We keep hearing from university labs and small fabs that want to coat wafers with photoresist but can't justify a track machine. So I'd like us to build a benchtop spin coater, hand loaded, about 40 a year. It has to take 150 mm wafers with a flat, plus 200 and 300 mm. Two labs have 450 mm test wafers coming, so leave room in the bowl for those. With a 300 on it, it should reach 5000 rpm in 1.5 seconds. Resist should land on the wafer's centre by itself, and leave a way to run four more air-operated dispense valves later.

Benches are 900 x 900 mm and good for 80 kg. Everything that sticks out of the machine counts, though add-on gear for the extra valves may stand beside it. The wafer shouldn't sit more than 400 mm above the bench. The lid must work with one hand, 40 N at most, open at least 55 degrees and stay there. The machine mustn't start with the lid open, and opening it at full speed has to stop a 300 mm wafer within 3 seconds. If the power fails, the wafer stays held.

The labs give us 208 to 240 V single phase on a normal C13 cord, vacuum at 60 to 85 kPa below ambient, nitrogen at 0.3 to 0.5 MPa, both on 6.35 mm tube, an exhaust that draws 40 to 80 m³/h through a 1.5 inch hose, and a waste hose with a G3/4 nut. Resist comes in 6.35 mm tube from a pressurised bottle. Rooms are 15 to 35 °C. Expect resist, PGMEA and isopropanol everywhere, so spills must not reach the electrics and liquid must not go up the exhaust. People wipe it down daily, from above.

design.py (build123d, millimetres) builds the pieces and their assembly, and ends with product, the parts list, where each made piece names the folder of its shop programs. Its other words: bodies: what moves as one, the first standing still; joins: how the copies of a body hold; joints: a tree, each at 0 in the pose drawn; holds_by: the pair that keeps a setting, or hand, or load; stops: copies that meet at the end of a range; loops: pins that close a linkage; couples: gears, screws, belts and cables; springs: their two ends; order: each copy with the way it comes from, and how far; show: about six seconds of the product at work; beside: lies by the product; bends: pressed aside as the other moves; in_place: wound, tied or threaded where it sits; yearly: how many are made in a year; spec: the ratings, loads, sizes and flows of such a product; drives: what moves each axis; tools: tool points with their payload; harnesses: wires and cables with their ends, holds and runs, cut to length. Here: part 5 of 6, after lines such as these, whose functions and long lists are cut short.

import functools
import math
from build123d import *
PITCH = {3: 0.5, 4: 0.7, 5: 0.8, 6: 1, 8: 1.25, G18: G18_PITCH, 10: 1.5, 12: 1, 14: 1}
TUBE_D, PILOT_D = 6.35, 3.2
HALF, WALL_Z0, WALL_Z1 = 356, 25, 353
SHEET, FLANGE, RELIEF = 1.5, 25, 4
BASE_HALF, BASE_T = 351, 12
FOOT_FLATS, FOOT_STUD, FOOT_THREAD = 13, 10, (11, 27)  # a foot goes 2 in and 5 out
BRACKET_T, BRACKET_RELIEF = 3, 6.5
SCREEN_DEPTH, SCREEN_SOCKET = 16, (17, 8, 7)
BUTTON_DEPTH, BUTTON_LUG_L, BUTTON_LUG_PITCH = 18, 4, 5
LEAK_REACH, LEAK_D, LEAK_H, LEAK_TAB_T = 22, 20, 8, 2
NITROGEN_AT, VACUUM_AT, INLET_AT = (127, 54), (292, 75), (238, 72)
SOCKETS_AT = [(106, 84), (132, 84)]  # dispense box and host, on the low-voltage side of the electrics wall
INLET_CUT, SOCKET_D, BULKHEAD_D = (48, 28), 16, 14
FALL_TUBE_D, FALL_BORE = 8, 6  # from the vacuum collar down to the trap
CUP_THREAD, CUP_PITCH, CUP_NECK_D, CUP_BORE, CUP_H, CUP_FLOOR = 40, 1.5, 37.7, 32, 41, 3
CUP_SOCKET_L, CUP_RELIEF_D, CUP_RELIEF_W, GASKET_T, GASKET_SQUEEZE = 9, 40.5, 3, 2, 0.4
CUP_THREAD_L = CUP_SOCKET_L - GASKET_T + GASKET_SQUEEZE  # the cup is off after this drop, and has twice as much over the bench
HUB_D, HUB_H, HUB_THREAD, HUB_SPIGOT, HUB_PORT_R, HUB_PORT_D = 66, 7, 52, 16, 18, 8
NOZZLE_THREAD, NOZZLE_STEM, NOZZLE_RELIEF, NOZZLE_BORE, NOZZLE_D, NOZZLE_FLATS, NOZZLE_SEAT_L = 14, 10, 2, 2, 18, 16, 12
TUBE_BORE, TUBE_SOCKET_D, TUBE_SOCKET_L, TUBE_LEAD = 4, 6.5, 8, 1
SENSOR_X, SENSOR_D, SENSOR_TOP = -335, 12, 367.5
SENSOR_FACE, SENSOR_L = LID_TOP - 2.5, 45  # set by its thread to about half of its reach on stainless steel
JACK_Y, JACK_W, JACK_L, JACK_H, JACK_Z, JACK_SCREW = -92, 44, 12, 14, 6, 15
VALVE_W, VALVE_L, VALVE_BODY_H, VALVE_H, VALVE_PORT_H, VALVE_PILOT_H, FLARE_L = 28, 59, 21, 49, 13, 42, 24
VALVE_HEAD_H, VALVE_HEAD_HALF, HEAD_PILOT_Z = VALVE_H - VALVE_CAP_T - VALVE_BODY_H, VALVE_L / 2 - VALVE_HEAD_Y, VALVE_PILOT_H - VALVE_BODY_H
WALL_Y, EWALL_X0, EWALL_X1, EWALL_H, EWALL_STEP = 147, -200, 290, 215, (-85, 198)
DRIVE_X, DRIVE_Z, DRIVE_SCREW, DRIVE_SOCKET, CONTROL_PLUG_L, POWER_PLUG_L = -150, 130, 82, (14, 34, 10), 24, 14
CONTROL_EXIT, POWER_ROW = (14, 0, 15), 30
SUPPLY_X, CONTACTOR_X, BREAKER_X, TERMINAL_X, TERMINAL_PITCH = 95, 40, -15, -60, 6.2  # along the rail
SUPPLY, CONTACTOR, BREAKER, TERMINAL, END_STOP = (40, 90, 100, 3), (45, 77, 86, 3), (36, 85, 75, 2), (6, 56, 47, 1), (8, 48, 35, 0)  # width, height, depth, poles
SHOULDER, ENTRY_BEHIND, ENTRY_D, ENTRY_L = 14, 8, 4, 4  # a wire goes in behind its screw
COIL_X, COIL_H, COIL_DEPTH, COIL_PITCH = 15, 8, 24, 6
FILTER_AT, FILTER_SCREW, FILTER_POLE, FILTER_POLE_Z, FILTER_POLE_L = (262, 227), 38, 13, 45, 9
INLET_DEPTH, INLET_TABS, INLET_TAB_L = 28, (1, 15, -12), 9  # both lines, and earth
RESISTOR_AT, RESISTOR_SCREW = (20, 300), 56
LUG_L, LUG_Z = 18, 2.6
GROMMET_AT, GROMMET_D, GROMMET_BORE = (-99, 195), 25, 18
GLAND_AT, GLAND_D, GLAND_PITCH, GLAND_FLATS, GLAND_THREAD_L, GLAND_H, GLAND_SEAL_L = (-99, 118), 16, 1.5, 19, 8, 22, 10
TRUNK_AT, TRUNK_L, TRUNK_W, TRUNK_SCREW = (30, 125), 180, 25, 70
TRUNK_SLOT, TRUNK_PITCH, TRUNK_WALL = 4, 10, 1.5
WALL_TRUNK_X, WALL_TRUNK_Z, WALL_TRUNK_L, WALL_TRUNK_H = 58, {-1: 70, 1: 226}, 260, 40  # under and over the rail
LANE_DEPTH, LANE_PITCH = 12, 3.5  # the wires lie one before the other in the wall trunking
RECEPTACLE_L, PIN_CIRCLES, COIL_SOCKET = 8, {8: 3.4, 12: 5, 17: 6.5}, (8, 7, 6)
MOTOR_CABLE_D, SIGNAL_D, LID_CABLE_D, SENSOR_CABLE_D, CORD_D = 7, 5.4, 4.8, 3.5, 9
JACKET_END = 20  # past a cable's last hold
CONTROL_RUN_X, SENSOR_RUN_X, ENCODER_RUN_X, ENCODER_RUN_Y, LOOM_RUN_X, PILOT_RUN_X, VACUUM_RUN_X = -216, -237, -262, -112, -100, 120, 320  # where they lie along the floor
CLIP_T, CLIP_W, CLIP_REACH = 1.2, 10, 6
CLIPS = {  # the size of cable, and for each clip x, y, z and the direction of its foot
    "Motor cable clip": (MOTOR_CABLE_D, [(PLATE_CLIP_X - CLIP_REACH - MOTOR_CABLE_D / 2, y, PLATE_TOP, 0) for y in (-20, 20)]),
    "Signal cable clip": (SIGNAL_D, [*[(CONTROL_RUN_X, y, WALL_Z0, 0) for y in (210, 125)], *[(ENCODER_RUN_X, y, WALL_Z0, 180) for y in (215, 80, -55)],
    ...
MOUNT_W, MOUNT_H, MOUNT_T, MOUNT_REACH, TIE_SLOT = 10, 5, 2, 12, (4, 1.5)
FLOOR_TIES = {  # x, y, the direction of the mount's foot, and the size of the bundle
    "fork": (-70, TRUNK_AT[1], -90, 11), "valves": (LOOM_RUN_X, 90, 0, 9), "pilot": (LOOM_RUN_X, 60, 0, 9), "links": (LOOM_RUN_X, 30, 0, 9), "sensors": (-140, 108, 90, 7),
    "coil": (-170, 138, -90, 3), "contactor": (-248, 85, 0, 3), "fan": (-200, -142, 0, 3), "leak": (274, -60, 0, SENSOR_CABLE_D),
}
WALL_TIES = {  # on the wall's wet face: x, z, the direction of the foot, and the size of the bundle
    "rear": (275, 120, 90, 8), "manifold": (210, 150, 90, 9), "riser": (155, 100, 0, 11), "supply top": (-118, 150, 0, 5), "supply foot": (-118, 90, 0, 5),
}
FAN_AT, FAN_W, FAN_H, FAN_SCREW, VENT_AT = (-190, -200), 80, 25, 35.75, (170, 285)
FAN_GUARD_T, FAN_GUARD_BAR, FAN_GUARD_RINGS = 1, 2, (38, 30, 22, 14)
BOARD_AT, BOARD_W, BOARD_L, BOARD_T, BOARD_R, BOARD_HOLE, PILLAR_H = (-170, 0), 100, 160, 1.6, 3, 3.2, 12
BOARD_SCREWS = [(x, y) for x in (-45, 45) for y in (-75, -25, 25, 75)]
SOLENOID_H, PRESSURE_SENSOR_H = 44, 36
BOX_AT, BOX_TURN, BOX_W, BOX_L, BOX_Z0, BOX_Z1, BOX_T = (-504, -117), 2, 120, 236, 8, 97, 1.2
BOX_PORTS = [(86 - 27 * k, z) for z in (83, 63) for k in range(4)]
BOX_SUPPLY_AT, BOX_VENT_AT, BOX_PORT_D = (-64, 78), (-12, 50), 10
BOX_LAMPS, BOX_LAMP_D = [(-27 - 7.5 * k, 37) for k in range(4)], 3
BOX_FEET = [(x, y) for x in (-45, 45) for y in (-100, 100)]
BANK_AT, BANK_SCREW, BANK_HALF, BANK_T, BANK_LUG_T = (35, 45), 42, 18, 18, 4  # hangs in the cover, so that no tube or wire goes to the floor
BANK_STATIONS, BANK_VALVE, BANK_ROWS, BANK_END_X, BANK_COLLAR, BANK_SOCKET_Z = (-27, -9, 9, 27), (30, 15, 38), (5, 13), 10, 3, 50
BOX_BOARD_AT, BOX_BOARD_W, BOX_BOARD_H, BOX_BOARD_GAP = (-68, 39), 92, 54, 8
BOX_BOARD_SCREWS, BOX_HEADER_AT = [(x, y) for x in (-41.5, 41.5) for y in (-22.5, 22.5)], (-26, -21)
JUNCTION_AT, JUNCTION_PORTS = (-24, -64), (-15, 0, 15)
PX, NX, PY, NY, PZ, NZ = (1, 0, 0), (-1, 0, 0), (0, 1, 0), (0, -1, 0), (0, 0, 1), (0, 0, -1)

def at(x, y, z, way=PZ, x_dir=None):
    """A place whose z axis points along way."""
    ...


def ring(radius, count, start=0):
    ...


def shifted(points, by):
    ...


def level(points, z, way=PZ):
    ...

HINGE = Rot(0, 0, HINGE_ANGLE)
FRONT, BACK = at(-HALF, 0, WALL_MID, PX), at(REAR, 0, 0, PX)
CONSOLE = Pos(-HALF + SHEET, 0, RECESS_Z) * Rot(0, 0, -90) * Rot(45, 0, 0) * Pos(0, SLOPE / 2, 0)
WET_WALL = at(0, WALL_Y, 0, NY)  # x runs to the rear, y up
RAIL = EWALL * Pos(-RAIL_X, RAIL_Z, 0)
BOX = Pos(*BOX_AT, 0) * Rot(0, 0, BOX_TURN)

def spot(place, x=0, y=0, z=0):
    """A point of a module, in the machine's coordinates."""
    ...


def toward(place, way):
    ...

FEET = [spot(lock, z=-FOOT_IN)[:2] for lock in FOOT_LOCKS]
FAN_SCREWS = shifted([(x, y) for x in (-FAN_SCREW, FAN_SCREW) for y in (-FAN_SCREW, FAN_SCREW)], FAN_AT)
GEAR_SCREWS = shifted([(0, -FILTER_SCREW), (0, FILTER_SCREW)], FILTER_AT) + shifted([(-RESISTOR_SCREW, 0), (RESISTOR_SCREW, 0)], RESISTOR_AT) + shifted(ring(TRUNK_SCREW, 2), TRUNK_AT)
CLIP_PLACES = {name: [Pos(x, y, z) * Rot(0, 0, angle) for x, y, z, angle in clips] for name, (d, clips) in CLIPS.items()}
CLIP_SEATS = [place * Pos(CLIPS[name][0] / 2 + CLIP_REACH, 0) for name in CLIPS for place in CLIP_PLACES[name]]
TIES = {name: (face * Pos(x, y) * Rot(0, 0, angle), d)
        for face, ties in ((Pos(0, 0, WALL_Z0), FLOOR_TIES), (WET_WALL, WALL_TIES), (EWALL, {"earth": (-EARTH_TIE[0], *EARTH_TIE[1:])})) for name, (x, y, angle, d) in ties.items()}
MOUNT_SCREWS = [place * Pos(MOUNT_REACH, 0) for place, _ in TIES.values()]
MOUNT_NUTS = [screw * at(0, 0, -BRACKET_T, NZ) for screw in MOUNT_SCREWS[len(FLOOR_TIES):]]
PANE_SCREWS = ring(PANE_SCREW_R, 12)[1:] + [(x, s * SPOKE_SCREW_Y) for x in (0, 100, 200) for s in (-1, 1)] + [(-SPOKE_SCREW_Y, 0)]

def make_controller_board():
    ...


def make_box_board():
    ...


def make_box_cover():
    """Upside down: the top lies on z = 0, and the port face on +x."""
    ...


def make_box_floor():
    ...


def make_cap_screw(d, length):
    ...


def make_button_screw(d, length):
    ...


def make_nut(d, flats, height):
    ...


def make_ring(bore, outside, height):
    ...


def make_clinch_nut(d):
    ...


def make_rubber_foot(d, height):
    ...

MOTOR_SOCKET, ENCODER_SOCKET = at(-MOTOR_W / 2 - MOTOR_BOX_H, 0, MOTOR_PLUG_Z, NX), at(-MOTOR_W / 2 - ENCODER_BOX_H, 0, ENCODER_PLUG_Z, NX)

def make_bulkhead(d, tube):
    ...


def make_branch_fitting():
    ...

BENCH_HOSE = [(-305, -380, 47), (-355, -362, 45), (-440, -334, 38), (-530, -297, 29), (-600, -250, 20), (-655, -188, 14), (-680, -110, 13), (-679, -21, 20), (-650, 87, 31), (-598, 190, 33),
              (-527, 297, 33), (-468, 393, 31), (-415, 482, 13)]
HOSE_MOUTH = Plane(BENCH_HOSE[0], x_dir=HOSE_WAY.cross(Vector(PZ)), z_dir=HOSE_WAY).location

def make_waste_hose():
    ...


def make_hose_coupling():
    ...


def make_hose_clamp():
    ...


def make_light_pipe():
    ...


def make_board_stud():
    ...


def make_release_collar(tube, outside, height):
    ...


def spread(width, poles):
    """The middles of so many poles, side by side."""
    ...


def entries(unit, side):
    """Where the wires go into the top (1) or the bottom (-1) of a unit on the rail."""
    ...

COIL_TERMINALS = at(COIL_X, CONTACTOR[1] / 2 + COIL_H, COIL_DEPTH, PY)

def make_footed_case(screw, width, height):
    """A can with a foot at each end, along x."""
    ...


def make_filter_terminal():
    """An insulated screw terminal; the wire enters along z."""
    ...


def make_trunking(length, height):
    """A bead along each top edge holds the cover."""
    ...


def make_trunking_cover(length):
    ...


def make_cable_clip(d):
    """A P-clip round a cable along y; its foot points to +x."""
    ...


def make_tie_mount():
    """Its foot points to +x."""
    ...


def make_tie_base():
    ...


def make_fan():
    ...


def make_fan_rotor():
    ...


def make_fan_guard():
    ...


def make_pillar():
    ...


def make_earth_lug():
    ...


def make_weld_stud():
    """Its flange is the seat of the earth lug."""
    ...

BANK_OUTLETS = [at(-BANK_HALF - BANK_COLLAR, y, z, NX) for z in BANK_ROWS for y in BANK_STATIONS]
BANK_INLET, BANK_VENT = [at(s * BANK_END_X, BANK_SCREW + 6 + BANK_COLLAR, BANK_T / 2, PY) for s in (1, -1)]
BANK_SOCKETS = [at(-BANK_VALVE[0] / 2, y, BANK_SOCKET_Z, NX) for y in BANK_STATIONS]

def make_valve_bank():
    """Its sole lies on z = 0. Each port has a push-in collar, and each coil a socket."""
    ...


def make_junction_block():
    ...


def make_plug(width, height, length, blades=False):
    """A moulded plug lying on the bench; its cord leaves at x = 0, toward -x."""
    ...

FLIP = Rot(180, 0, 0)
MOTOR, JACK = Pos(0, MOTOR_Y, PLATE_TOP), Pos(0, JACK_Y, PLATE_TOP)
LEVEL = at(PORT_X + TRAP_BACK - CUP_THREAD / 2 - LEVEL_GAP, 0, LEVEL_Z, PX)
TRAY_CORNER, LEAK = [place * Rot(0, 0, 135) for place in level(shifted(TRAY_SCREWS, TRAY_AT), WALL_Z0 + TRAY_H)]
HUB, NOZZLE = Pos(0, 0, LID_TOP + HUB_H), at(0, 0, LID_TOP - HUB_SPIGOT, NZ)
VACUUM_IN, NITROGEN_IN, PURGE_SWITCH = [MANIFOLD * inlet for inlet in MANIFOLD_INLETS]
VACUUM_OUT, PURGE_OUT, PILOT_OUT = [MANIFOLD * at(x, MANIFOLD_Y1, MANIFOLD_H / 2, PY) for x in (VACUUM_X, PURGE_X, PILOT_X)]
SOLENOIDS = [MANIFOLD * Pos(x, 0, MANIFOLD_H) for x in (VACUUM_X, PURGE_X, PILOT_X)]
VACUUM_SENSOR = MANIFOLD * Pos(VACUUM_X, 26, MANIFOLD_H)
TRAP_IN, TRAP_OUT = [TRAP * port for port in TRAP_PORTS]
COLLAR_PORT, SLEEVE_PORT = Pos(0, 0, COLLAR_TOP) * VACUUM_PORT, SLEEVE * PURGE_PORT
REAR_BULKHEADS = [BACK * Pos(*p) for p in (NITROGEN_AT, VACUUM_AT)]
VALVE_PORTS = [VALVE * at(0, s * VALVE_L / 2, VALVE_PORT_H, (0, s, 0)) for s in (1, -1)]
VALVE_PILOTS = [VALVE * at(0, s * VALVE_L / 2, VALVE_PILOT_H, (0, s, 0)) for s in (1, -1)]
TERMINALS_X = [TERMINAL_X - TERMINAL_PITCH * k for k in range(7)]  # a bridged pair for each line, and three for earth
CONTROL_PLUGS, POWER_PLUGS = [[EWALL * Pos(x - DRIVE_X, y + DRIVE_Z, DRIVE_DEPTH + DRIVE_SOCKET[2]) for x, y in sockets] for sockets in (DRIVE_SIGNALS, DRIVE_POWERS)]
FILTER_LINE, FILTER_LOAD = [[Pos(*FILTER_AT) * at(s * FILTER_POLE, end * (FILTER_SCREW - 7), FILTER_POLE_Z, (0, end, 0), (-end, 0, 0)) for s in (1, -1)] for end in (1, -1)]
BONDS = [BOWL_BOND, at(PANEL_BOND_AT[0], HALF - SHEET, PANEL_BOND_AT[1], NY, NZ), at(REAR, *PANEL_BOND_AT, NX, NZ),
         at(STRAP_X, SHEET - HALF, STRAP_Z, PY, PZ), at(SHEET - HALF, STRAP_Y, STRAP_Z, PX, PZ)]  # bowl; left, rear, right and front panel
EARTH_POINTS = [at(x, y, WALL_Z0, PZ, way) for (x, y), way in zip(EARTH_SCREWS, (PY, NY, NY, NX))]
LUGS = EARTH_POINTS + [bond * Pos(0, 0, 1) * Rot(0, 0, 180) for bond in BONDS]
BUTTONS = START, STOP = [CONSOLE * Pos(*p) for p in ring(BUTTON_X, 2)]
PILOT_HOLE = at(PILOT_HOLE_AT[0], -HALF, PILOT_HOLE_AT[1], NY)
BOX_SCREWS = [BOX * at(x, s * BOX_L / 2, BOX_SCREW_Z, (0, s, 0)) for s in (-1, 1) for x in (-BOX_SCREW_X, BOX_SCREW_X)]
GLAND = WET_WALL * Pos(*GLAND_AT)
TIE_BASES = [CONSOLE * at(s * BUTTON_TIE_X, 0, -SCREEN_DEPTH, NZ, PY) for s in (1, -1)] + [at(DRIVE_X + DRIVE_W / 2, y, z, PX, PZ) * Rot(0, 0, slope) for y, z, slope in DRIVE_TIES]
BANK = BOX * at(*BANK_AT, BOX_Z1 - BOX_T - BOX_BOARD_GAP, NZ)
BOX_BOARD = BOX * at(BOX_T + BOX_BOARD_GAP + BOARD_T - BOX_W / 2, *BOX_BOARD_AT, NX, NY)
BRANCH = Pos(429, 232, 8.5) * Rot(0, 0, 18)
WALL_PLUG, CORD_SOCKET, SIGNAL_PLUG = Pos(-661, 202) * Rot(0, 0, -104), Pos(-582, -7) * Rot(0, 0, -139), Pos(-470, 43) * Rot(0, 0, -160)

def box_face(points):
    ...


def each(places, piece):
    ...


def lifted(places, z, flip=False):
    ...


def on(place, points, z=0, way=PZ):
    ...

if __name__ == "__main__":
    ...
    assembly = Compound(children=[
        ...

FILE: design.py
        Pos(*FILTER_AT, WALL_Z0) * Rot(0, 0, 90) * make_footed_case(FILTER_SCREW, 50, 30),  # Mains filter-1
        *each(FILTER_LINE + FILTER_LOAD, make_filter_terminal()),  # Filter terminal
        Pos(*RESISTOR_AT, WALL_Z0) * make_footed_case(RESISTOR_SCREW, 40, 20),  # Brake resistor-1
        Pos(*TRUNK_AT, WALL_Z0) * make_trunking(TRUNK_L, TRUNK_W),  # Trunking-1
        Pos(*TRUNK_AT, WALL_Z0 + TRUNK_W) * make_trunking_cover(TRUNK_L),  # Trunking cover-1
        *each(level(GEAR_SCREWS, WALL_Z0 + 2), make_button_screw(4, 10)),  # Case screw
        *each(CLIP_PLACES["Motor cable clip"], make_cable_clip(MOTOR_CABLE_D)),  # Motor cable clip
        *each(CLIP_PLACES["Signal cable clip"], make_cable_clip(SIGNAL_D)),  # Signal cable clip
        *each(CLIP_PLACES["Sensor cable clip"], make_cable_clip(LID_CABLE_D)),  # Sensor cable clip
        *each(CLIP_PLACES["Small cable clip"], make_cable_clip(PILOT_D)),  # Small cable clip
        *each(CLIP_PLACES["Tube clip"], make_cable_clip(TUBE_D)),  # Tube clip
        *each(lifted(CLIP_SEATS, 2 * CLIP_T), make_cap_screw(4, 10)),  # Clip screw
        *each([place for place, _ in TIES.values()], make_tie_mount()),  # Tie mount
        *each(lifted(MOUNT_SCREWS, MOUNT_T), make_button_screw(4, 10)),  # Tie mount screw
        *each(MOUNT_NUTS, make_clinch_nut(4)),  # Wall nut
        *each(TIE_BASES, make_tie_base()),  # Tie base
        *each(BONDS, make_weld_stud()),  # Bond stud
        *each(LUGS, make_earth_lug()),  # Earth lug
        *each(lifted(LUGS, 1), make_ring(5.3, 10, 0.6)),  # Earth lock washer
        *each(lifted(EARTH_POINTS, 1.6), make_cap_screw(5, 12)),  # Earth screw
        *each(lifted(BONDS, 2.6), make_nut(5, 8, 4.7)),  # Bond nut

        Pos(*FAN_AT, WALL_Z0) * make_fan(),  # Fan-1
        Pos(*FAN_AT, WALL_Z0) * make_fan_rotor(),  # Fan rotor-1
        Pos(*FAN_AT, WALL_Z0 + FAN_H) * make_fan_guard(),  # Finger guard-1
        *each(level(FAN_SCREWS, WALL_Z0 + FAN_H + FAN_GUARD_T), make_cap_screw(4, 35)),  # Fan screw
        *each(level(shifted(BOARD_SCREWS, BOARD_AT), WALL_Z0), make_pillar()),  # Pillar
        Pos(*BOARD_AT, WALL_Z0 + PILLAR_H) * make_controller_board(),  # Controller board-1
        *each(level(shifted(BOARD_SCREWS, BOARD_AT), WALL_Z0 + PILLAR_H + BOARD_T), make_button_screw(3, 8)),  # Board screw

        BOX * Pos(0, 0, BOX_Z1) * Rot(0, 180, 0) * make_box_cover(),  # Box cover-1
        BOX * Pos(0, 0, BOX_Z0) * make_box_floor(),  # Box floor-1
        *each(BOX_SCREWS, make_button_screw(3, 6)),  # Box screw
        *each(lifted(BOX_SCREWS, -2 * BOX_T, True), make_clinch_nut(3)),  # Box nut
        *each(on(BOX, BOX_FEET, BOX_Z0), make_rubber_foot(16, BOX_Z0)),  # Box foot
        *each(box_face(BOX_PORTS), make_bulkhead(BOX_PORT_D, PILOT_D)),  # Pilot port
        *each(lifted(box_face(BOX_PORTS), 16), make_release_collar(PILOT_D, 9, 3)),  # Pilot port collar
        *each(box_face([BOX_VENT_AT]), make_bulkhead(BOX_PORT_D, PILOT_D)),  # Vent port
        *each(lifted(box_face([BOX_VENT_AT]), 16), make_release_collar(PILOT_D, 11, 8)),  # Vent port silencer
        *each(lifted(box_face(BOX_PORTS + [BOX_VENT_AT]), -BOX_T, True), make_nut(BOX_PORT_D, 13, 3)),  # Port nut
        *each(box_face([BOX_SUPPLY_AT]), make_bulkhead(BULKHEAD_D, TUBE_D)),  # Supply port
        *each(lifted(box_face([BOX_SUPPLY_AT]), 16), make_release_collar(TUBE_D, 13, 3)),  # Supply port collar
        BOX_BOARD * make_box_board(),  # Box board-1
        *each(on(BOX_BOARD, BOX_BOARD_SCREWS, BOARD_T + BOX_BOARD_GAP, NZ), make_board_stud()),  # Board stud
        *each(on(BOX_BOARD, BOX_BOARD_SCREWS, 0, NZ), make_button_screw(3, 6)),  # Box board screw
        *each(box_face(BOX_LAMPS), make_light_pipe()),  # Light pipe
        BANK * make_valve_bank(),  # Valve bank-1
        *each(on(BANK, ring(BANK_SCREW, 2, 90), -BOX_BOARD_GAP), make_board_stud()),  # Board stud
        *each(on(BANK, ring(BANK_SCREW, 2, 90), BANK_LUG_T), make_button_screw(3, 8)),  # Bank screw
        BOX * Pos(*JUNCTION_AT, BOX_Z1) * make_junction_block(),  # Junction block-1
        SIGNAL_PLUG * make_plug(14, 10, 42),  # Signal plug-1
        WALL_PLUG * make_plug(30, 24, 54, blades=True),  # Wall plug-1
        CORD_SOCKET * make_plug(26, 18, 66),  # Cord socket-1
        BRANCH * make_branch_fitting(),  # Branch fitting-1
        Pos(*BENCH_HOSE[0]) * make_waste_hose(),  # Waste hose-1
        HOSE_MOUTH * make_hose_coupling(),  # Hose coupling-1
        HOSE_MOUTH * Pos(0, 0, -13) * Rot(0, 0, -50) * make_hose_clamp(),  # Hose clamp-3
    ])


# ---------------------------------------------------------------- product

WHITE, POLY, BLACK, GREY, RED, TRIM = "#e6e5dd paint", "#e9e9e6 plastic", "black plastic", "#b9bcbf plastic", "#e0503c plastic", "#80673f anodised aluminium"
STAINLESS, ALUMINIUM, NICKEL, ZINC = "stainless steel 304", "aluminium 6061-T6", "nickel", "zinc steel"


def thread(d, pitch, start, end, male=False):
    point = lambda p: list(p) if isinstance(p, (tuple, list)) else [0, 0, p]
    return {"male": male, "d": d, "pitch": pitch, "from": point(start), "to": point(end)}


def made(material, finish, *names, **more):
    return {name: {"folder": name.lower().replace(" ", "_"), "material": material, "finish": finish, **more} for name in names}


def standard(size, *names, finish="stainless steel"):
    return {name: {"bought": size, "finish": finish} for name in names}


def bought(name, sold_as, material, finish, grams, *threads, **more):
    return {name: {"bought": sold_as, "material": material, "finish": finish, "grams": grams, **({"threads": list(threads)} if threads else {}), **more}}


def some(name, count=1, first=1):
    return [f"{name}-{k}" for k in range(first, first + count)]


def one(*names):
    return [f"{name}-1" for name in names]


def put(copies, way=None, travel=40):
    return {"put": [copies] if isinstance(copies, str) else copies, **({"from": list(way), "travel": travel} if way else {})}


def led(copies, *moves):
    """Straight moves, from its place outward."""
    return {**put(copies), "path": [list(move) for move in moves]}


def group(name, *steps):
    return {"group": name, "steps": list(steps)}


def bonded(k, way):
    """Lug, lock washer and nut go on a bond stud."""
    lug = len(EARTH_POINTS) + k
    return [put(copy, way) for copy in (f"Earth lug-{lug}", f"Earth lock washer-{lug}", f"Bond nut-{k}")]


def joined(how, copies, to):
    return [[copy, to, how] for copy in copies]


# ---------------------------------------------------------------- wiring

CHASSIS, SHELL = f"Clip screw-{len(CLIP_SEATS)}", "Earth screw-3"  # the steps after which the open chassis and the shell are wired
L1, L2, PE = "1.5 mm2 brown", "1.5 mm2 blue", "1.5 mm2 green-yellow"  # H07V-K, which the 10 A of fuse and breaker protect
MAINS_AMPS, DRIVE_AMPS, SUPPLY_AMPS, MOTOR_AMPS, COIL_AMPS, SIGNAL_AMPS = 5, 4.6, 0.4, 4.2, 0.11, 0.02


def end(copy, by, place, z=0, **more):
    """A termination z over place. Its wires leave along the z axis, and its pins lie along x."""
    return {"on": copy, "by": by, "at": spot(place, z=z), "out": toward(place, PZ), "row": toward(place, PX), **more}


def angled(copy, by, place, z, way):
    """A round plug with an elbow, turned so that its cable leaves that way."""
    return end(copy, by, place, z, exit=list(way), row=list(Vector(toward(place, PZ)).cross(Vector(way))))


def header(ref, board="Controller board-1", **more):
    return {"board": board, "ref": ref, "keyed": f"marker sleeve {ref}", **more}


def lug(k, **more):
    """The wire is crimped in Earth lug-k, on a screw in the base or a stud."""
    under = f"Earth screw-{k}" if k <= len(EARTH_POINTS) else f"Bond stud-{k - len(EARTH_POINTS)}"
    return end(under, "ring M5", LUGS[k - 1] * at(LUG_L, 0, LUG_Z, PX, PZ), drawn=f"Earth lug-{k}", **more)


def clips(name, *copies):
    return {f"c{k}": {"by": f"{name}-{k}", **breakout(CLIP_PLACES[name][k - 1] * at(0, 0, CLIP_T + CLIPS[name][0] / 2, PY))} for k in copies}


def tie(copy, place, d):
    return {"tie": copy, "at": spot(place, z=MOUNT_H + d / 2), "along": toward(place, PY)}


def ties(*names):
    return {f"{name} tie": tie(f"Tie mount-{list(TIES).index(name) + 1}", *TIES[name]) for name in names}


def breakout(place):
    return {"at": spot(place), "along": toward(place, PZ)}


def base(k, d):
    return tie(f"Tie base-{k}", TIE_BASES[k - 1], d)


def strip(place):
    """The jacket ends under a shrink sleeve, and the cores go on."""
    return {"by": "strip", **breakout(place)}


def run(*via, duct=None, **more):
    """Ends and holds in turn, the free length after each, and the points that the fitter leads it by."""
    return {"via": [list(mark) if isinstance(mark, tuple) else mark for mark in via], **({"in": duct, "dressed": True} if duct else {}), **more}


def sweeping(*points):
    """A smooth way through the points."""
    way, steps = Spline(*points), 4 * len(points)
    return [tuple(round(v, 1) for v in way @ (k / steps)) for k in range(steps + 1)]


def harness(name, after, ends, *runs, **more):
    return {"name": name, "after": after, "ends": ends, "runs": list(runs), **more}


def cable(kind, d, start, to, *cores, colour="grey"):
    return {"kind": f"{kind} {colour}", "d": d, "from": start, "to": to, **({"cores": [[net, str(a), str(b), *rest] for net, a, b, *rest in cores]} if cores else {})}


def wires(start, to, size, *rows):
    """Each row is net, pin, pin, colour and current."""
    return [[net, f"{start}.{a}", f"{to}.{b}", f"{size} {colour}", amps] for net, a, b, colour, amps in rows]


def link(name, net, size, amps, start, to, length, *points, after=CHASSIS, **more):
    """A single wire."""
    return harness(name, after, {"a": start, "b": to}, run("a", length, *points, "b", **more), wires=[[net, "a.1", "b.1", size, *([amps] if amps else [])]])


def tube(name, after, d, bore, start, to, *via, holds=None):
    return harness(name, after, {"a": start, "b": to}, run("a", *via, "b"), holds=holds or {}, cables=[cable(f"PFA hose {d:g}x{bore:g}", d, "a", "b", colour="white")])


def fitting(copy, port, z=16, **more):
    return end(copy, "fitting", port, z, **more)


def bulkhead(k, side=Location()):
    return fitting(f"Bulkhead-{k}", REAR_BULKHEADS[k - 1] * side, 13)


def poles(copy, x, unit, side):
    """The terminals in the top (1) or bottom (-1) of a unit on the rail, from the rear onward. Each takes one ferrule."""
    return [end(copy, "ferrule", RAIL * Pos(x, 0) * entry, -ENTRY_L) for entry in entries(unit, side)]


def lane(side, k, x, drop=0):
    """A point in the trunking over (1) or under (-1) the rail."""
    return x, WALL_Y + BRACKET_T + LANE_DEPTH + LANE_PITCH * k, WALL_TRUNK_Z[side] - drop


def down(pole, k):
    """From a terminal on the rail through the nearest slot into lane k."""
    (x, y, z), side = pole["at"], round(pole["out"][2])
    slot, depth, middle = lane(side, k, WALL_TRUNK_X + TRUNK_PITCH * round((x - WALL_TRUNK_X) / TRUNK_PITCH))
    edge = middle - side * TRUNK_W / 2
    back = [(x, y, (z + edge) / 2), (slot, depth, (z + edge) / 2)] if y - depth > TRUNK_W else [(slot, depth, edge - side * TRUNK_SLOT)]
    return back + [(slot, depth, middle)]


def up(pole, k):
    return down(pole, k)[::-1]


def jumper(name, net, size, amps, start, to, k, length):
    """From one unit on the rail to another, in lane k."""
    return link(name, net, size, amps, start, to, length, *down(start, k), *up(to, k), duct=DUCTS[round(start["out"][2])])


DUCTS, DUCT_FRONT, DUCT_REAR = {-1: "Wall trunking-1", 1: "Wall trunking-2"}, WALL_TRUNK_X - WALL_TRUNK_L / 2, WALL_TRUNK_X + WALL_TRUNK_L / 2
BREAKER_IN, BREAKER_OUT = [poles("Breaker-1", BREAKER_X, BREAKER, side) for side in (-1, 1)]
CONTACTOR_OUT, CONTACTOR_IN = [poles("Contactor-1", CONTACTOR_X, CONTACTOR, side) for side in (-1, 1)]
SUPPLY_IN, SUPPLY_OUT = [poles("Power supply-1", SUPPLY_X, SUPPLY, side) for side in (-1, 1)]
UNDER, OVER = [[poles(copy, x, TERMINAL, side)[0] for copy, x in zip(some("Terminal", 4) + some("Earth terminal", 3), TERMINALS_X)] for side in (-1, 1)]
INLET = [end("Mains inlet-1", "spade 6.3", BACK * Pos(*INLET_AT) * at(x, 0, -INLET_DEPTH, NZ, PY)) for x in INLET_TABS]  # fully insulated receptacles
FILTER = [end(copy, "ferrule", place, FILTER_POLE_L - ENTRY_L) for copy, place in zip(some("Filter terminal", 4), FILTER_LINE + FILTER_LOAD)]
DRIVE_MAINS, DRIVE_MOTOR, DRIVE_BRAKE = [end(copy, "ferrule", place * Rot(0, 0, 90), POWER_PLUG_L - ENTRY_L, pins={pin: spot(place, 0, -y, POWER_PLUG_L - ENTRY_L) for pin, y in zip(pins, spread(POWER_ROW, len(pins))) if pin})
                                         for copy, place, pins in zip(("Power plug-1", "Motor plug-1", "Power plug-2"), POWER_PLUGS, (("L1", "L2", "PE"), ("U", "V", "W", "PE"), ("P", "B", None)))]
DRIVE_CONTROL, DRIVE_ENCODER = [end("Servo drive-1", "D-sub 26", place * at(*CONTROL_EXIT, PX), drawn=copy, keyed="coding key in the shell") for copy, place in zip(some("Control plug", 2), CONTROL_PLUGS)]

MAINS_WIRES = [
    link("Inlet L1", "L1_IN", L1, MAINS_AMPS, INLET[0], FILTER[1], 130, (275, 242, 72), (250, 268, 70), (249, 286, 56)),
    link("Inlet L2", "L2_IN", L2, MAINS_AMPS, INLET[1], FILTER[0], 90, (292, 256, 72), (278, 274, 68), (275, 285, 54)),
    link("Filter L1", "L1_FILTERED", L1, MAINS_AMPS, FILTER[3], BREAKER_IN[0], 245, (245, 172, 47), (225, 172, 62), lane(-1, 5, DUCT_REAR + 8), *up(BREAKER_IN[0], 5), duct=DUCTS[-1]),
    link("Filter L2", "L2_FILTERED", L2, MAINS_AMPS, FILTER[2], BREAKER_IN[1], 300, (271, 168, 47), (230, 166, 62), lane(-1, 4, DUCT_REAR + 8), *up(BREAKER_IN[1], 4), dressed=True),
    link("Breaker L1", "L1", L1, MAINS_AMPS, BREAKER_OUT[0], OVER[0], 135, *down(BREAKER_OUT[0], 4), *up(OVER[0], 4), dressed=True),
    jumper("Breaker L2", "L2", L2, MAINS_AMPS, BREAKER_OUT[1], OVER[2], 5, 160),
    jumper("Contactor L1", "L1", L1, DRIVE_AMPS, OVER[1], CONTACTOR_IN[0], 2, 205),
    jumper("Contactor L2", "L2", L2, DRIVE_AMPS, OVER[3], CONTACTOR_IN[1], 3, 235),
    jumper("Supply L1", "L1", L1, SUPPLY_AMPS, UNDER[0], SUPPLY_IN[0], 3, 270),
    jumper("Supply L2", "L2", L2, SUPPLY_AMPS, UNDER[2], SUPPLY_IN[1], 2, 300),
    harness("Drive feed", CHASSIS, {"T1": CONTACTOR_OUT[0], "T2": CONTACTOR_OUT[1], "earth": UNDER[5], "drive": DRIVE_MAINS},
            *[run(name, length, *down(pole, k), lane(-1, k, DUCT_FRONT + 20, 5), "mouth", duct=DUCTS[-1])
              for name, pole, k, length in (("T1", CONTACTOR_OUT[0], 4, 170), ("T2", CONTACTOR_OUT[1], 5, 160), ("earth", UNDER[5], 0, 280))],
            run("mouth", 52, "low tie", 135, "high tie", 115, (-113, 325, 175), (-126, 338, 175), "drive", cover="ties"),
            holds={"mouth": breakout(at(*lane(-1, 4, DUCT_FRONT - 12, 5), NX)), "low tie": base(3, 6), "high tie": base(4, 6)},
            wires=[["L1_DRIVE", "T1.1", "drive.L1", L1, DRIVE_AMPS], ["L2_DRIVE", "T2.1", "drive.L2", L2, DRIVE_AMPS], ["PE", "earth.1", "drive.PE", PE]]),
]

EARTH_WIRES = [
    link("Inlet earth", "PE", PE, 0, INLET[2], lug(1), 112, (296, 232, 66), (297, 252, 44)),  # the slackest of the three, so that it is the last to tear off
    link("Rail earth", "PE", PE, 0, lug(2), UNDER[6], 175, (215, 190, 30), (208, 174, 58), lane(-1, 2, DUCT_REAR + 4), *up(UNDER[6], 2), dressed=True),
    jumper("Supply earth", "PE", PE, 0, UNDER[4], SUPPLY_IN[2], 1, 325),
    harness("Bonding", CHASSIS, {"E1": OVER[4], "E2": OVER[5], "E3": OVER[6], "bowl": lug(5, after="Earth lug-5"), "left": lug(6, after="Earth lug-6"), "rear": lug(7)},
            run("E1", 130, *down(OVER[4], 0), "earth tie", duct=DUCTS[1]),
            run("E2", 120, *down(OVER[5], 1), "earth tie", duct=DUCTS[1]),
            run("E3", 120, *down(OVER[6], 2), "earth tie", duct=DUCTS[1]),
            run("earth tie", 130, (236, 165, 240), (222, 172, 260), (192, 182, 268), "bowl"),
            run("earth tie", 235, (240, 185, 226), (232, 300, 228), (230, 340, 228), "left"),
            run("earth tie", 325, (245, 172, 200), (262, 200, 130), (295, 222, 135), (315, 228, 210), (338, 230, 230), "rear"),  # slack to lay the panel aside
            holds=ties("earth"), wires=[["PE", f"E{k}.1", f"{sheet}.1", PE] for k, sheet in enumerate(("bowl", "left", "rear"), 1)]),
    link("Right panel strap", "PE", PE, 0, lug(3), lug(8), 95, after=SHELL),
    link("Front panel strap", "PE", PE, 0, lug(4), lug(9), 95, after=SHELL),
]

MOTOR_CORES = [*[(phase, pin, "black", MOTOR_AMPS) for pin, phase in enumerate("UVW", 1)], ("PE", 4, "green-yellow", 0)]  # numbered cores
CONTROL_CORES = [(net, pin, pin, colour, SIGNAL_AMPS) for pin, (net, colour) in enumerate((
    ("ENABLE", "grey"), ("SERVO_A", "green"), ("SERVO_B", "yellow"), ("GND", "white"), ("READY", "pink"), ("SAFE_A", "blue"), ("SAFE_B", "red"), ("+24V", "brown")), 1)]
DRIVE_CABLES = [
    # threaded through the gland from the wet side; the screen is bonded there and in the motor's plug
    harness("Motor", CHASSIS, {"motor": angled("Motor case-1", "M17 4", MOTOR * MOTOR_SOCKET, RECEPTACLE_L, PY), "strip": strip(TIE_BASES[4] * at(0, -JACKET_END, MOUNT_H + MOTOR_CABLE_D / 2, NY)), "drive": DRIVE_MOTOR},
            run("motor", 150, "c1", 40, "c2", 123, "gland", 140, "tie", JACKET_END, "strip"), run("strip", 95, (-112, 326, 120), (-126, 337, 124), "drive"),
            holds={**clips("Motor cable clip", 1, 2), "gland": {"by": "Cable gland-1", **breakout(GLAND * Pos(0, 0, GLAND_H - GLAND_SEAL_L / 2))}, "tie": base(5, MOTOR_CABLE_D)},
            cables=[cable("4x0.75 screened servo cable 600 V", MOTOR_CABLE_D, "motor", "strip", *[(net, pin, pin, colour, amps) for net, pin, colour, amps in MOTOR_CORES], colour="orange")],
            wires=wires("strip", "drive", "0.75 mm2", *[(net, pin, net, colour, amps) for net, pin, colour, amps in MOTOR_CORES])),
    harness("Encoder", CHASSIS, {"drive": DRIVE_ENCODER, "encoder": angled("Motor case-1", "M12 4", MOTOR * ENCODER_SOCKET, RECEPTACLE_L, NY)},
            run("drive", 235, (-235, 303, 150), (-260, 280, 85), "c3", 135, "c4", 135, "c5", 115, "c6", 195, (-110, -116, 95), "c7", 150, (-72, -208, 192), "encoder"),
            holds=clips("Signal cable clip", 3, 4, 5, 6, 7),
            cables=[cable("4x0.25 screened twisted pair cable", SIGNAL_D, "drive", "encoder", ("ENC_5V", 1, 1, "brown", 0.15), ("ENC_0V", 2, 3, "white", 0.15),
                          ("ENC_DATA+", 3, 2, "green", SIGNAL_AMPS), ("ENC_DATA-", 4, 4, "yellow", SIGNAL_AMPS), colour="black")]),
    harness("Brake resistor", CHASSIS, {"resistor": end("Brake resistor-1", "lead", at(RESISTOR_AT[0] - RESISTOR_SCREW + 7, RESISTOR_AT[1], WALL_Z0 + 11, NX), pitch=8), "drive": DRIVE_BRAKE},
            run("resistor", 150, (-75, 312, 42), (-112, 336, 72), "drive", cover="twisted"),
            wires=wires("resistor", "drive", "1 mm2 silicone 600 V", ("DC_BUS", 1, "P", "white", 1.3), ("BRAKE", 2, "B", "white", 1.3))),
    # its jacket ends clear of the floor
    harness("Drive control", CHASSIS, {"J5": header("J5"), "strip": strip(CLIP_PLACES["Signal cable clip"][1] * Pos(0, -28, 13) * Rot(55, 0, 0)), "drive": DRIVE_CONTROL},
            run("drive", 140, "c1", 85, "c2", 30, "strip"), run("strip", 75, (-212, 86, 58), (-203, 80, 74), "J5", cover="twisted"), holds=clips("Signal cable clip", 1, 2),
            cables=[cable("8x0.14 screened twisted pair cable", SIGNAL_D, "strip", "drive", *CONTROL_CORES)], wires=wires("J5", "strip", "0.14 mm2", *CONTROL_CORES)),
]


def sensor_cable(ref, sensor, net):
    """Colours and pins of IEC 60947-5-2."""
    return cable("3x0.14 PUR sensor cable", SENSOR_CABLE_D, ref, sensor, (net, 1, 4, "black", SIGNAL_AMPS), ("GND", 2, 3, "blue", SIGNAL_AMPS), ("+24V", 3, 1, "brown", SIGNAL_AMPS))


def coil_wires(ref, coil, net, colour, plus="+24V"):
    return wires(ref, coil, "AWG24", (plus, 1, 1, "red", COIL_AMPS), (net, 2, 2, colour, COIL_AMPS))


def rear_socket(k, pins):
    """Solder cups on a circle, each under a shrink sleeve."""
    back = BACK * at(*SOCKETS_AT[k - 1], -14, NZ)
    return end(f"Signal socket-{k}", "solder", back, pins={str(pin): spot(back, *ring(4, 8)[pin - 1]) for pin in pins})


def button_lead(k, name, ref):
    """Soldered, sleeved and tied while the shell stands on the bench."""
    button = end(f"{name} button-1", "solder", BUTTONS[k - 1] * FLIP, BUTTON_DEPTH + BUTTON_LUG_L, pitch=BUTTON_LUG_PITCH)
    return harness(f"{name} button", f"Tie base-{k}", {"button": button, ref: header(ref, after=SHELL)}, run("button", 70, "tie", 130, ref, cover="twisted"),
                   holds={"tie": base(k, 3)}, wires=wires(ref, "button", "AWG24", (name.upper(), 1, 1, "white", 0.4), ("+24V", 2, 2, "red", 0.4)))


BOX_LINES = (("EMPTY", "white", SIGNAL_AMPS), ("GND", "black", 0.1), ("SAFE_B", "orange", 0.3), ("VALVE4", "violet", 0.05), ("VALVE3", "grey", 0.05), ("VALVE2", "pink", 0.05), ("VALVE1", "yellow", 0.05))
HOST_CORES = (("GND", 1, 2, "white", SIGNAL_AMPS), ("HOST_A", 2, 1, "green", SIGNAL_AMPS), ("HOST_B", 3, 8, "yellow", SIGNAL_AMPS))
CONTROL_LOOMS = [
    harness("24 V", CHASSIS, {"plus": SUPPLY_OUT[1], "minus": SUPPLY_OUT[2], "coil": end("Contactor-1", "ferrule", RAIL * Pos(CONTACTOR_X, 0) * COIL_TERMINALS, -ENTRY_L, pitch=COIL_PITCH),
                              "J1": header("J1"), "J10": header("J10")},
            run("plus", 105, (-62, 226, 214), (-92, 205, 205), "fork"), run("minus", 85, (-74, 222, 208), (-93, 200, 199), "fork"),
            run("coil", 150, lane(1, 2, -12), lane(1, 2, DUCT_FRONT), (-90, 195, 215), "fork", dressed=True),
            run("fork", 90, spot(WET_WALL, *GROMMET_AT), (-108, 130, 180), "supply top tie", 60, "supply foot tie", cover="braid"),
            run("supply foot tie", 90, (-128, 100, 68), "J1", cover="twisted"),
            run("supply foot tie", 90, "coil tie", 125, (CONTROL_RUN_X, 138, 37), (-242, 122, 33), "contactor tie", 75, (-232, 56, 58), "J10", cover="twisted"),
            holds={"fork": breakout(WET_WALL * Pos(*GROMMET_AT, -25)), **ties("supply top", "supply foot", "coil", "contactor")},
            wires=[["VIN", "plus.1", "J1.2", "0.75 mm2 red", 2], ["GND", "minus.1", "J1.1", "0.75 mm2 black", 2], *wires("J10", "coil", "AWG22", ("+24V", 1, 1, "red", COIL_AMPS), ("CONTACTOR", 2, 2, "violet", COIL_AMPS))]),
    harness("Main loom", CHASSIS, {
        **{ref: header(ref) for ref in ("J4", "J6", "J7", "J8", "J13", "J14", "J15", "J16", "J18")},
        **{name: end(copy, "JST PA 2", place, SOLENOID_H + COIL_SOCKET[2], keyed=f"marker sleeve {name}")
           for name, copy, place in zip(("vacuum", "purge", "pilot"), one("Vacuum solenoid valve") + some("Solenoid valve", 2), SOLENOIDS)},
        "gauge": end("Vacuum sensor-1", "M8 4", VACUUM_SENSOR, PRESSURE_SENSOR_H + RECEPTACLE_L),
        "pressure": angled("Purge switch-1", "M8 4", PURGE_SWITCH, PRESSURE_SENSOR_H + RECEPTACLE_L, PZ),
        "level": end("Level sensor-1", "lead", LEVEL * FLIP, SENSOR_L), "leak": end("Leak sensor-1", "lead", LEAK * Pos(LEAK_REACH, 0), LEAK_H),
        "box": rear_socket(1, range(1, 8)), "host": rear_socket(2, (1, 2, 8)), "strip": strip(TIES["links"][0] * at(0, -JACKET_END, MOUNT_H + TIES["links"][1] / 2, NY))},
        run("leak", 90, (255, -92, 66), "leak tie", 115, (270, 0, 51), "wet fork"), run("level", 70, (248, 14, 48), "wet fork"), run("wet fork", 140, (295, 95, 95), "rear tie", cover="spiral"),
        run("pressure", 140, "rear tie"), run("box", 90, "rear tie", cover="braid"), run("host", 80, "rear tie"),
        run("vacuum", 70, "manifold tie", cover="twisted"), run("purge", 90, "manifold tie", cover="twisted"), run("pilot", 110, "manifold tie", cover="twisted"),
        run("gauge", 110, (190, 122, 150), "riser tie"),
        run("rear tie", 80, "manifold tie", 85, "riser tie", cover="ties"),
        run("riser tie", 275, (153, 136, 45), (TRUNK_AT[0] + TRUNK_L / 2, TRUNK_AT[1], WALL_Z0 + TRUNK_W / 2), (TRUNK_AT[0] - TRUNK_L / 2 + 10, TRUNK_AT[1], WALL_Z0 + TRUNK_W / 2), "fork tie", duct="Trunking-1"),
        run("fork tie", 53, "valves tie", 30, "pilot tie", 30, "links tie"), run("fork tie", 75, "sensors tie"),
        run("sensors tie", 85, (-174, 98, 58), "J15"), run("sensors tie", 90, (-184, 100, 56), "J14"),
        run("valves tie", 110, (-104, 66, 58), "J16"), run("valves tie", 70, (-110, 56, 58), "J6", cover="twisted"),
        run("pilot tie", 60, (-110, 44, 58), "J7", cover="twisted"), run("pilot tie", 60, (-110, 36, 56), "J8", cover="twisted"),
        run("links tie", 80, (-110, 16, 58), "J13"), run("links tie", 125, (-93, 0, 34), (-98, -34, 44), (-112, -44, 64), "J18", cover="braid"),
        run("links tie", JACKET_END, "strip"), run("strip", 60, (-110, -8, 58), "J4", cover="twisted"),
        holds={"wet fork": breakout(at(272, 42, 55, PY)), **ties("leak", "rear", "manifold", "riser", "fork", "valves", "pilot", "links", "sensors")},
        wires=[*coil_wires("J6", "vacuum", "VACUUM", "yellow"), *coil_wires("J7", "purge", "PURGE", "grey"), *coil_wires("J8", "pilot", "PILOT", "violet", "SAFE_B"),
               *wires("J18", "box", "AWG24", *[(net, pin, pin, colour, amps) for pin, (net, colour, amps) in enumerate(BOX_LINES, 1)]), *wires("J4", "strip", "0.14 mm2", *[(net, pin, pin, *rest) for net, pin, _, *rest in HOST_CORES])],
        cables=[sensor_cable("J16", "gauge", "GAUGE"), sensor_cable("J14", "level", "TRAP"), sensor_cable("J15", "leak", "LEAK"),
                cable("2x0.14 PUR sensor cable", SENSOR_CABLE_D, "J13", "pressure", ("PRESSURE", 1, 4, "black", SIGNAL_AMPS), ("+24V", 2, 1, "brown", SIGNAL_AMPS)),
                cable("3x0.14 screened twisted pair cable", 4, "strip", "host", *HOST_CORES)]),
    harness("Fan", CHASSIS, {"fan": end("Fan-1", "lead", at(FLOOR_TIES["fan"][0], FAN_AT[1] + FAN_W / 2, WALL_Z0 + 6, PY)), "J9": header("J9")},
            run("fan", 19, "fan tie", 90, (-200, -92, 60), "J9", cover="twisted"), holds=ties("fan"), wires=coil_wires("J9", "fan", "FAN", "black")),
    harness("Lid sensor", CHASSIS, {"J17": header("J17"), "sensor": end("Lid sensor-1", "M12 4", HINGE * at(SENSOR_X, 0, SENSOR_FACE, NZ), SENSOR_L + RECEPTACLE_L, after="Deck screw-9")},
            run("sensor", 295, (SENSOR_RUN_X, 235, 90), "c1", 140, (-224, 95, 70), "J17"), holds=clips("Sensor cable clip", 1),
            cables=[cable("4x0.25 PUR sensor cable", LID_CABLE_D, "J17", "sensor", ("LID_A", 1, 4, "black", 0.03), ("LID_B", 2, 2, "white", 0.03), ("GND", 3, 3, "blue", SIGNAL_AMPS), ("STOP", 4, 1, "brown", 0.08))]),
    harness("Screen", SHELL, {"J3": header("J3"), "screen": end("Screen frame-1", "pluggable 3.81 4", CONSOLE * FLIP, SCREEN_DEPTH + SCREEN_SOCKET[2])}, run("screen", 130, "J3", cover="twisted"),
            wires=wires("J3", "screen", "AWG22", ("GND", 1, 1, "black", 0.21), ("SCREEN_A", 2, 2, "white", SIGNAL_AMPS), ("SCREEN_B", 3, 3, "yellow", SIGNAL_AMPS), ("+24V", 4, 4, "red", 0.21))),
    button_lead(1, "Start", "J11"),
    button_lead(2, "Stop", "J12"),
]

TUBES = [
    tube("Vacuum supply", CHASSIS, TUBE_D, TUBE_BORE, bulkhead(2, FLIP), fitting("Check valve-1", VACUUM_IN), 130, (305, 275, 55), "c2", 40, "c1", 70, holds=clips("Tube clip", 1, 2)),
    tube("Vacuum to trap", CHASSIS, TUBE_D, TUBE_BORE, fitting("Tube fitting-2", VACUUM_OUT), fitting("Tube fitting-3", TRAP_OUT), 285, (145, 108, 50), (128, 72, 70), (160, 26, 72)),
    tube("Chuck line", CHASSIS, FALL_TUBE_D, FALL_BORE, fitting("Large tube fitting-1", COLLAR_PORT), fitting("Large tube fitting-2", TRAP_IN), 240),  # falls all the way
    tube("Nitrogen supply", "@utilities", TUBE_D, TUBE_BORE, bulkhead(1, FLIP), fitting("Tube fitting-1", NITROGEN_IN), 76),  # pushed home before the panel is screwed down
    tube("Purge", "Tube fitting-4", TUBE_D, TUBE_BORE, fitting("Tube fitting-4", SLEEVE_PORT), fitting("Purge restrictor-1", PURGE_OUT, after="@bowl"), 295, (65, 92, 222), (125, 95, 140), (148, 90, 70)),  # goes in with the bowl
    tube("Pilot gas", CHASSIS, PILOT_D, 1.6, fitting("Pilot fitting-1", PILOT_OUT), fitting("Pilot collar-1", VALVE_PILOTS[0] * at(17, 0, 10, PX), 3, after="Pilot grommet-1"),
         285, (135, 52, 44), (PILOT_RUN_X, 0, 48), (PILOT_RUN_X, -110, 47), "c1", 80, "c2", 190, (90, -290, 90), "grommet", 255, (90, -384, 172), (128, -386, 213), (154, -397, 260), (154, -411, 299),
         holds={**clips("Small cable clip", 1, 2), "grommet": {"by": "Pilot grommet-1", "after": "Pilot grommet-1", **breakout(PILOT_HOLE * Pos(0, 0, -SHEET / 2))}}),
    tube("Resist", "Valve screw-1", TUBE_D, TUBE_BORE, fitting("Flare nut-1", VALVE_PORTS[0], FLARE_L), fitting("Nozzle-1", NOZZLE * FLIP, NOZZLE_STEM),
         680, (66, -395, 450), (10, -345, 520), (-50, -190, 570), (-45, -64, 520), (-15, -15, 452), "hub", HUB_H + HUB_SPIGOT - NOZZLE_STEM,
         holds={"hub": {"by": "Hub fitting-1", **breakout(HUB)}}),
]

BOX_WIRING = [
    *[tube(f"Box pilot {k}", "Bank screw-1", PILOT_D, 1.6, fitting(f"Pilot port-{k}", port * FLIP), fitting("Valve bank-1", BANK * outlet, 0), 64)
      for k, (port, outlet) in enumerate(zip(box_face(BOX_PORTS), BANK_OUTLETS), 1)],
    tube("Box supply", "Bank screw-1", TUBE_D, TUBE_BORE, fitting("Supply port-1", box_face([BOX_SUPPLY_AT])[0] * FLIP), fitting("Valve bank-1", BANK * BANK_INLET, 0), 125),
    tube("Box vent", "Bank screw-1", PILOT_D, 1.6, fitting("Vent port-1", box_face([BOX_VENT_AT])[0] * FLIP), fitting("Valve bank-1", BANK * BANK_VENT, 0), 100, spot(BOX, 5, -32, 64)),
    harness("Box valves", "Bank screw-1", {"J3": header("J3", "Box board-1"),
                                           **{f"valve {k}": end("Valve bank-1", "JST PA 2", BANK * socket, COIL_SOCKET[2], keyed=f"marker sleeve {k}") for k, socket in enumerate(BANK_SOCKETS, 1)}},
            run("J3", 60, "b4", 18, "b3", 18, "b2", cover="ties"), run("b4", 32, "valve 4"), run("b3", 32, "valve 3"), run("b2", 32, "valve 2"), run("b2", 50, "valve 1"),
            holds={f"b{k}": breakout(BANK * at(-42, BANK_STATIONS[k - 1] + 22, BANK_SOCKET_Z, NY)) for k in (2, 3, 4)},
            wires=[wire for k, (net, colour, amps) in enumerate(BOX_LINES[:2:-1], 1) for wire in wires("J3", f"valve {k}", "AWG24", ("+24V", 2 * k - 1, 1, "red", amps), (net, 2 * k, 2, colour, amps))]),
]

BENCH_LEADS = [
    tube("Vacuum tail", "Branch fitting-1", TUBE_D, TUBE_BORE, bulkhead(2), fitting("Branch fitting-1", BRANCH * at(0, 0, 0, PY), 26), 120, (398, 296, 64), (409, 289, 27)),
    harness("Junction lead", "Signal plug-1", {"block": end("Junction block-1", "lead", BOX * at(*JUNCTION_AT, BOX_Z1 + 18, PX), 31), "plug": end("Signal plug-1", "mould", SIGNAL_PLUG * at(0, 0, 5, NX))},
            run("block", 360, (-439, -160, 115), (-428, -118, 100), (-412, -68, 70), (-399, -13, 45), (-420, 34, 22), "plug"),
            cables=[cable("3x0.14 PUR sensor cable", 4, "block", "plug", ("+24V", 1, 1, "brown", 0.05), ("BOTTLE", 2, 2, "black", SIGNAL_AMPS), ("GND", 3, 3, "blue", 0.05))]),
    harness("Mains cord", "Wall plug-1", {"plug": end("Wall plug-1", "mould", WALL_PLUG * at(0, 0, 12, NX)), "socket": end("Cord socket-1", "mould", CORD_SOCKET * at(0, 0, 9, NX))},
            run("plug", 2440, *sweeping((-606, 325, 6), (-541, 366, 5), (-471, 357, 5), (-400, 312, 5), (-375, 230, 5), (-421, 135, 5), (-490, 72, 5), (-575, 56, 5), (-640, 98, 5), (-642, 175, 5), (-625, 254, 5),
                (-583, 323, 5), (-513, 352, 6), (-436, 318, 7), (-397, 245, 14), (-388, 139, 14), (-454, 85, 14), (-556, 78, 7), (-618, 108, 5), (-630, 180, 7), (-590, 267, 5), (-529, 335, 5), (-462, 322, 13),
                (-412, 268, 20), (-420, 202, 22), (-488, 103, 21), (-539, 35, 14)), "socket"),
            cables=[cable("3x1.5 mains cable", CORD_D, "plug", "socket", ("L1_IN", 1, 1, "brown", MAINS_AMPS), ("L2_IN", 2, 2, "blue", MAINS_AMPS), ("PE", 3, 3, "green-yellow"), colour="black")]),
]

HARNESSES = MAINS_WIRES + EARTH_WIRES + DRIVE_CABLES + CONTROL_LOOMS + TUBES + BOX_WIRING + BENCH_LEADS


# ---------------------------------------------------------------- parts list, joints and order

SERVO = "AC servo motor 230 V 750 W 2.39 N m 6000 rpm with encoder, 80 frame, M17 and M12 connectors"
GAS_SPRING = "damped traction gas spring 10/28, 650 N, stroke 50, ends M8"  # 760 N with the lid shut: 21 N m against its weight's 25, and they balance at 15 degrees
ANGLE_JOINT = "angle ball joint for gas springs, ball 13, M8"
DISPLAY = "7 inch touch display 24 V 5 W"
DISPENSE_VALVE = "air-operated PFA dispense valve with suck-back, for 6.35 tube"
HUB_FITTING = "PP push-in fitting G1/8 for 6.35 tube, bored through"
SMALL_BULKHEAD, LARGE_BULKHEAD = "push-in bulkhead M10x1 for 3.2 tube", "push-in bulkhead M14x1 for 6.35 tube"
SILENCER = "bulkhead silencer M10x1"
PUSH_FIT_ELBOW = "push-fit PP elbow 40 with lip seals"
MAKE_BUTTON = "stainless push button 12 mm, normally open (make contact), 24 V 2 A"
BREAK_BUTTON = "stainless push button 12 mm, normally closed (break contact), 24 V 2 A"
FAN = "fan 80 x 25, 24 V 2 W"
MAINS_FILTER = "mains filter 250 V 10 A"
LEVELLING_FOOT = "rigid levelling foot M10 x 16, hexagon 13, with nylon pad 30"
FLOOR_TRUNKING, WALL_TRUNKING = "slotted cable trunking 25 x 25 x 180 with cover", "slotted cable trunking 25 x 40 x 260 with cover"
PIN_WAY, PIN_BACK, INWARD, OUTWARD = (toward(HINGE, way) for way in (PY, NY, NX, PX))
DESK_UP, DESK_DOWN, BOX_OUT, BOX_IN = toward(CONSOLE, PZ), toward(CONSOLE, NZ), toward(BOX, NX), toward(BOX, PX)
PANE, SEAM_FIXINGS = len(PANE_SCREWS), ("Seam lock washer", "Seam screw")
VALVE_UNIT = (one("Valve body", "Shut-off head", "Suck-back head", "Pilot link", "Pilot collar", "Pilot cap", "Needle knob") + some("Valve tie screw", 8)
              + [c for name in ("Valve diaphragm", "Valve piston", "Piston O-ring", "Valve spring", "Valve cap", "Valve adjuster", "Adjuster nut", "Flare nut", "Pilot elbow") for c in some(name, 2)])
PILOT_THREAD = thread(5, 0.8, (0, VALVE_HEAD_HALF, HEAD_PILOT_Z), (0, VALVE_HEAD_HALF - 5, HEAD_PILOT_Z))
RAIL_UNITS = one("Power supply", "Contactor", "Breaker") + some("Terminal", 4) + some("Earth terminal", 3) + some("Rail end stop", 2)
CABLE_CLIPS = [copy for name, places in CLIP_PLACES.items() for copy in some(name, len(places))]
FLOOR_MOUNTS, WALL_MOUNTS = len(FLOOR_TIES), len(WALL_TIES)
EARTH, SLATE = "#9bb52c plastic", "#25282e plastic"

product = {
    "name": "Benchtop wafer spin coater",
    "yearly": 40,
    "pieces": {
        **made("steel DC01", WHITE, "Right panel", "Left panel", "Corner panel", "Front panel", "Console", "Console cheek", "Rear panel", "Service cover"),
        **made("aluminium 5052-H32", TRIM, "Side trim", "Front trim", "Corner trim"),
        **made("aluminium 5052-H32", "#77797b anodised aluminium", "Rating plate"),
        **made("mild steel S235", ZINC, "Hinge column", "Column gusset"),
        **made("mild steel S235", WHITE, "Port bracket"),
        **made(ALUMINIUM, "aluminium", "Base plate", threads=[thread(FOOT_STUD, PITCH[FOOT_STUD], (x, y, 0), (x, y, BASE_T)) for x, y in FEET]),
        **made(ALUMINIUM, "aluminium", "Drive post", "Drive plate", "Spindle housing", "Bearing cap", "Pulley case", "Vacuum collar", "Strut anchor", "Manifold"),
        **made(ALUMINIUM, "aluminium", "Trap head", threads=[thread(CUP_THREAD, CUP_PITCH, 0, CUP_SOCKET_L - CUP_RELIEF_W)]),
        **made("PP", POLY, "Trap cup", threads=[thread(CUP_THREAD, CUP_PITCH, 0, -CUP_THREAD_L, True)]),
        **made(ALUMINIUM, "aluminium", "Jack block", threads=[thread(5, PITCH[5], (0, JACK_L / 2, JACK_Z), (0, -JACK_L / 2, JACK_Z))]),
